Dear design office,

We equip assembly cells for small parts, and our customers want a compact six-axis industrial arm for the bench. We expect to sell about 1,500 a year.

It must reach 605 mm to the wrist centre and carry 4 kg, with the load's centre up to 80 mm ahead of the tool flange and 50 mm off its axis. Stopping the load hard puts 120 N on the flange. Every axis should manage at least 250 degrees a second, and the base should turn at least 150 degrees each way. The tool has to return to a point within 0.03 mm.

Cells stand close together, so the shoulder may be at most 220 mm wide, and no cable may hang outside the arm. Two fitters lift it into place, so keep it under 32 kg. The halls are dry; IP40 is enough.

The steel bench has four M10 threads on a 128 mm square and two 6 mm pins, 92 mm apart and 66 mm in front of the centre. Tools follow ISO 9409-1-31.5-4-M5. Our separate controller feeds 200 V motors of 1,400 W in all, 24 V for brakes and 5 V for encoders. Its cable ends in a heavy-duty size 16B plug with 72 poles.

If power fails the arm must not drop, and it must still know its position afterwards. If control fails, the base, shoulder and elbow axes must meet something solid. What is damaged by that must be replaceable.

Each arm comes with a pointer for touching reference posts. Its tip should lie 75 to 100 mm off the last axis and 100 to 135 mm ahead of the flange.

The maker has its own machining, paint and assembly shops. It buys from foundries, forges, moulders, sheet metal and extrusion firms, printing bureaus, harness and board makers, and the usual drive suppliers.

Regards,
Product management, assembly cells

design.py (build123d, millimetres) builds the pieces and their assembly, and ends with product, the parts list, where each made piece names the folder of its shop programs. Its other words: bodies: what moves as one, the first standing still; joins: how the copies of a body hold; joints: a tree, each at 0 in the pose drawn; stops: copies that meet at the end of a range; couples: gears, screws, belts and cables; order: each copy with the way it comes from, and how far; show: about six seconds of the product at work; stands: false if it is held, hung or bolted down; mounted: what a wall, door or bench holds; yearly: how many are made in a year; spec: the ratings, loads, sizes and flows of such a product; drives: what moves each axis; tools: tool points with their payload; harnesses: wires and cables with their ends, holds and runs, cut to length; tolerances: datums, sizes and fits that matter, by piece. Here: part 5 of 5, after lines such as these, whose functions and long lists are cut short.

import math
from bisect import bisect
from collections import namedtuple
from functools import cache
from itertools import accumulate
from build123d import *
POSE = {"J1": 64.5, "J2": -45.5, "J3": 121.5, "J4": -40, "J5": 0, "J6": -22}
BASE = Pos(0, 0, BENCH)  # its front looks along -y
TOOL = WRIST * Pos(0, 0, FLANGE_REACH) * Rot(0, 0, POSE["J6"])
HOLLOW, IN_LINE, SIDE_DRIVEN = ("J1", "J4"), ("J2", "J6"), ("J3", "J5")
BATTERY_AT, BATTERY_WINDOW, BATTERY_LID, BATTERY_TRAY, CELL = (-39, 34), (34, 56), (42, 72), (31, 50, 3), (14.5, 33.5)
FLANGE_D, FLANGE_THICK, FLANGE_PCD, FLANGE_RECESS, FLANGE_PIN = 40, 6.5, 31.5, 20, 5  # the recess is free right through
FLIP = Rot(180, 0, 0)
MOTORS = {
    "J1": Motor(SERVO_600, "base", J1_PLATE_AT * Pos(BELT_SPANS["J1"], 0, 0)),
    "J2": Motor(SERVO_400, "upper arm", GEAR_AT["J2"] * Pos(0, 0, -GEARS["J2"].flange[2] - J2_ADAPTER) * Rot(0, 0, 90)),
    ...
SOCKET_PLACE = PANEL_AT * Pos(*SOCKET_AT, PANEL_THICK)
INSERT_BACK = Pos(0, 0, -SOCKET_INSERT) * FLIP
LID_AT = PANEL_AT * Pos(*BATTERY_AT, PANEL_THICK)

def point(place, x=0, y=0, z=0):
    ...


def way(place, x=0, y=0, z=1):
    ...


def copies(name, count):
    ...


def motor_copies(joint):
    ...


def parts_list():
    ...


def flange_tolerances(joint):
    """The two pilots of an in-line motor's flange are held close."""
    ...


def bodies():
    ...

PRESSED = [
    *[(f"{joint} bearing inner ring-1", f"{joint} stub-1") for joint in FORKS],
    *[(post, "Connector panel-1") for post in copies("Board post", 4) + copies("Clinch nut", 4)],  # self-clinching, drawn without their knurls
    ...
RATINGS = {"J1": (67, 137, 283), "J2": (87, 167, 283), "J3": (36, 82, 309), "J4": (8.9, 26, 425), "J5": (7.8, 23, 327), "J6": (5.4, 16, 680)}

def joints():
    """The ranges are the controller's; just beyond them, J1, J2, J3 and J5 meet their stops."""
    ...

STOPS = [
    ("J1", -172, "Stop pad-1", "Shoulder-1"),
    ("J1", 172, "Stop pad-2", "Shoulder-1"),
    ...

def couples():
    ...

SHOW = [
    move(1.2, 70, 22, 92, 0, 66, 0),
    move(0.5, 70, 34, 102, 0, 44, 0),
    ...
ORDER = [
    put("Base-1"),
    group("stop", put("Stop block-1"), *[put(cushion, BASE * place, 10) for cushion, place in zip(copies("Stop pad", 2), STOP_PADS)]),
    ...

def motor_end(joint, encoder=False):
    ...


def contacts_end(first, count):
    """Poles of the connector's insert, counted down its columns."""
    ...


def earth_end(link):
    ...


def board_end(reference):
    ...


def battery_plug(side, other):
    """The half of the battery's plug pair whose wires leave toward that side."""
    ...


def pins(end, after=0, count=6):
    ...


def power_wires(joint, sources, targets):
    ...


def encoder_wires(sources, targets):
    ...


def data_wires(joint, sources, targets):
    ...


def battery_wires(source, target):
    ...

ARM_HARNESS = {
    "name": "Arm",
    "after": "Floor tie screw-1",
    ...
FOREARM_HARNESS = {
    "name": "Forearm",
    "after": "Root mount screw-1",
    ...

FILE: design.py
HARNESSES = [
    ARM_HARNESS,
    FOREARM_HARNESS,
    {
        "name": "Base motor",
        "after": "Forearm mount screw-1",
        "ends": {"socket": contacts_end(1, 6), "J1 power": motor_end("J1")},
        "runs": [["socket", 90, "J1 power"]],
        "wires": power_wires("J1", pins("socket"), pins("J1 power")),
    },
    {
        "name": "Base encoder",
        "after": "Forearm mount screw-1",
        "ends": {"socket": contacts_end(13, 3), "board": board_end("J2"), "J1 encoder": motor_end("J1", True)},
        "runs": [{"via": ["board", 130, "J1 encoder"], "cover": "twisted"}, ["socket", 95, "J1 encoder"]],
        "wires": encoder_wires(pins("board"), pins("J1 encoder")) + data_wires("J1", pins("socket"), pins("J1 encoder", 3)),
    },
    {
        "name": "Encoder supply",
        "after": "Socket screw-1",
        "ends": {"socket": contacts_end(17, 2), "board": board_end("J1")},
        "runs": [{"via": ["socket", 100, "board"], "cover": "twisted"}],
        "wires": [["+5V_IN", "socket.1", "board.1", "AWG26 PTFE red", 0.5], ["GND", "socket.2", "board.2", "AWG26 PTFE black", 0.5]],
    },
    {
        "name": "Earth",
        "after": "Forearm mount screw-1",
        "ends": {
            "socket": {"on": "Connector-1", "by": "ferrule", "at": point(BASE * SOCKET_PLACE * INSERT_BACK, -38, 9), "out": way(SOCKET_PLACE * INSERT_BACK)},
            "stud": earth_end("base"),
        },
        "runs": [["socket", 95, "stud"]],
        "wires": [["PE", "socket.1", "stud.1", "1.5 mm2 flex green-yellow"]],
    },
    {
        "name": "Battery lead",
        "after": "Battery lid screw-1",
        "ends": {
            "pack": {"on": "Battery-1", "by": "lead", "at": point(BASE * LID_AT * FLIP, z=BATTERY_TRAY[2] + CELL[0] - 0.75), "out": way(LID_AT * FLIP)},
            "plug": battery_plug(-1, "Battery tail"),
        },
        "runs": [["pack", 30, "plug"]],
        "wires": battery_wires("pack", "plug"),
    },
    {
        "name": "Battery tail",
        "after": "Battery lid screw-1",
        "ends": {"plug": battery_plug(1, "Battery lead"), "board": board_end("J4")},
        "runs": [["plug", 60, "board"]],
        "wires": battery_wires("plug", "board"),
    },
]

product = {
    "name": "Six-axis industrial arm, 605 reach, 4 kg",
    "yearly": 1500,
    "pieces": parts_list(),
    "bodies": bodies(),
    "joins": [[*both, "press"] for both in PRESSED] + [["Blanking plug-1", "Forearm-1", "snap"]] + [[cushion, "Stop block-1", "glue"] for cushion in copies("Stop pad", 2)],
    "tolerances": {f"{joint} motor flange": flange_tolerances(joint) for joint in IN_LINE},
    "joints": joints(),
    "couples": couples(),
    "stops": [{"joint": joint, "at": angle - POSE[joint], "between": both} for joint, angle, *both in STOPS],
    "drives": [
        {"joint": joint, "by": motor_copies(joint)[:2], "rated": rated, "peak": peak, "speed": speed, "brake": True}
        for joint, (rated, peak, speed) in RATINGS.items()
    ],
    "tools": [{"on": "Tool flange-1", "at": point(TOOL), "payload_kg": 4}],
    "harnesses": HARNESSES,
    "order": ORDER,
    "show": SHOW,
    "stands": False,
    "mounted": ["Base-1", *copies("Foot bolt", 4)],
    "spec": {
        "grams": 28400,
        "volts": 200,
        "watts": sum(motor.servo.watts for motor in MOTORS.values()),
        "ip": 40,
        "mates": [["Tool flange-1", f"PCD {FLANGE_PCD}"]],
        "loads": [{"on": "Tool flange-1", "newtons": 120, "way": [0, 0, -1], "at": point(TOOL)}],  # the payload at 3 g
    },
}
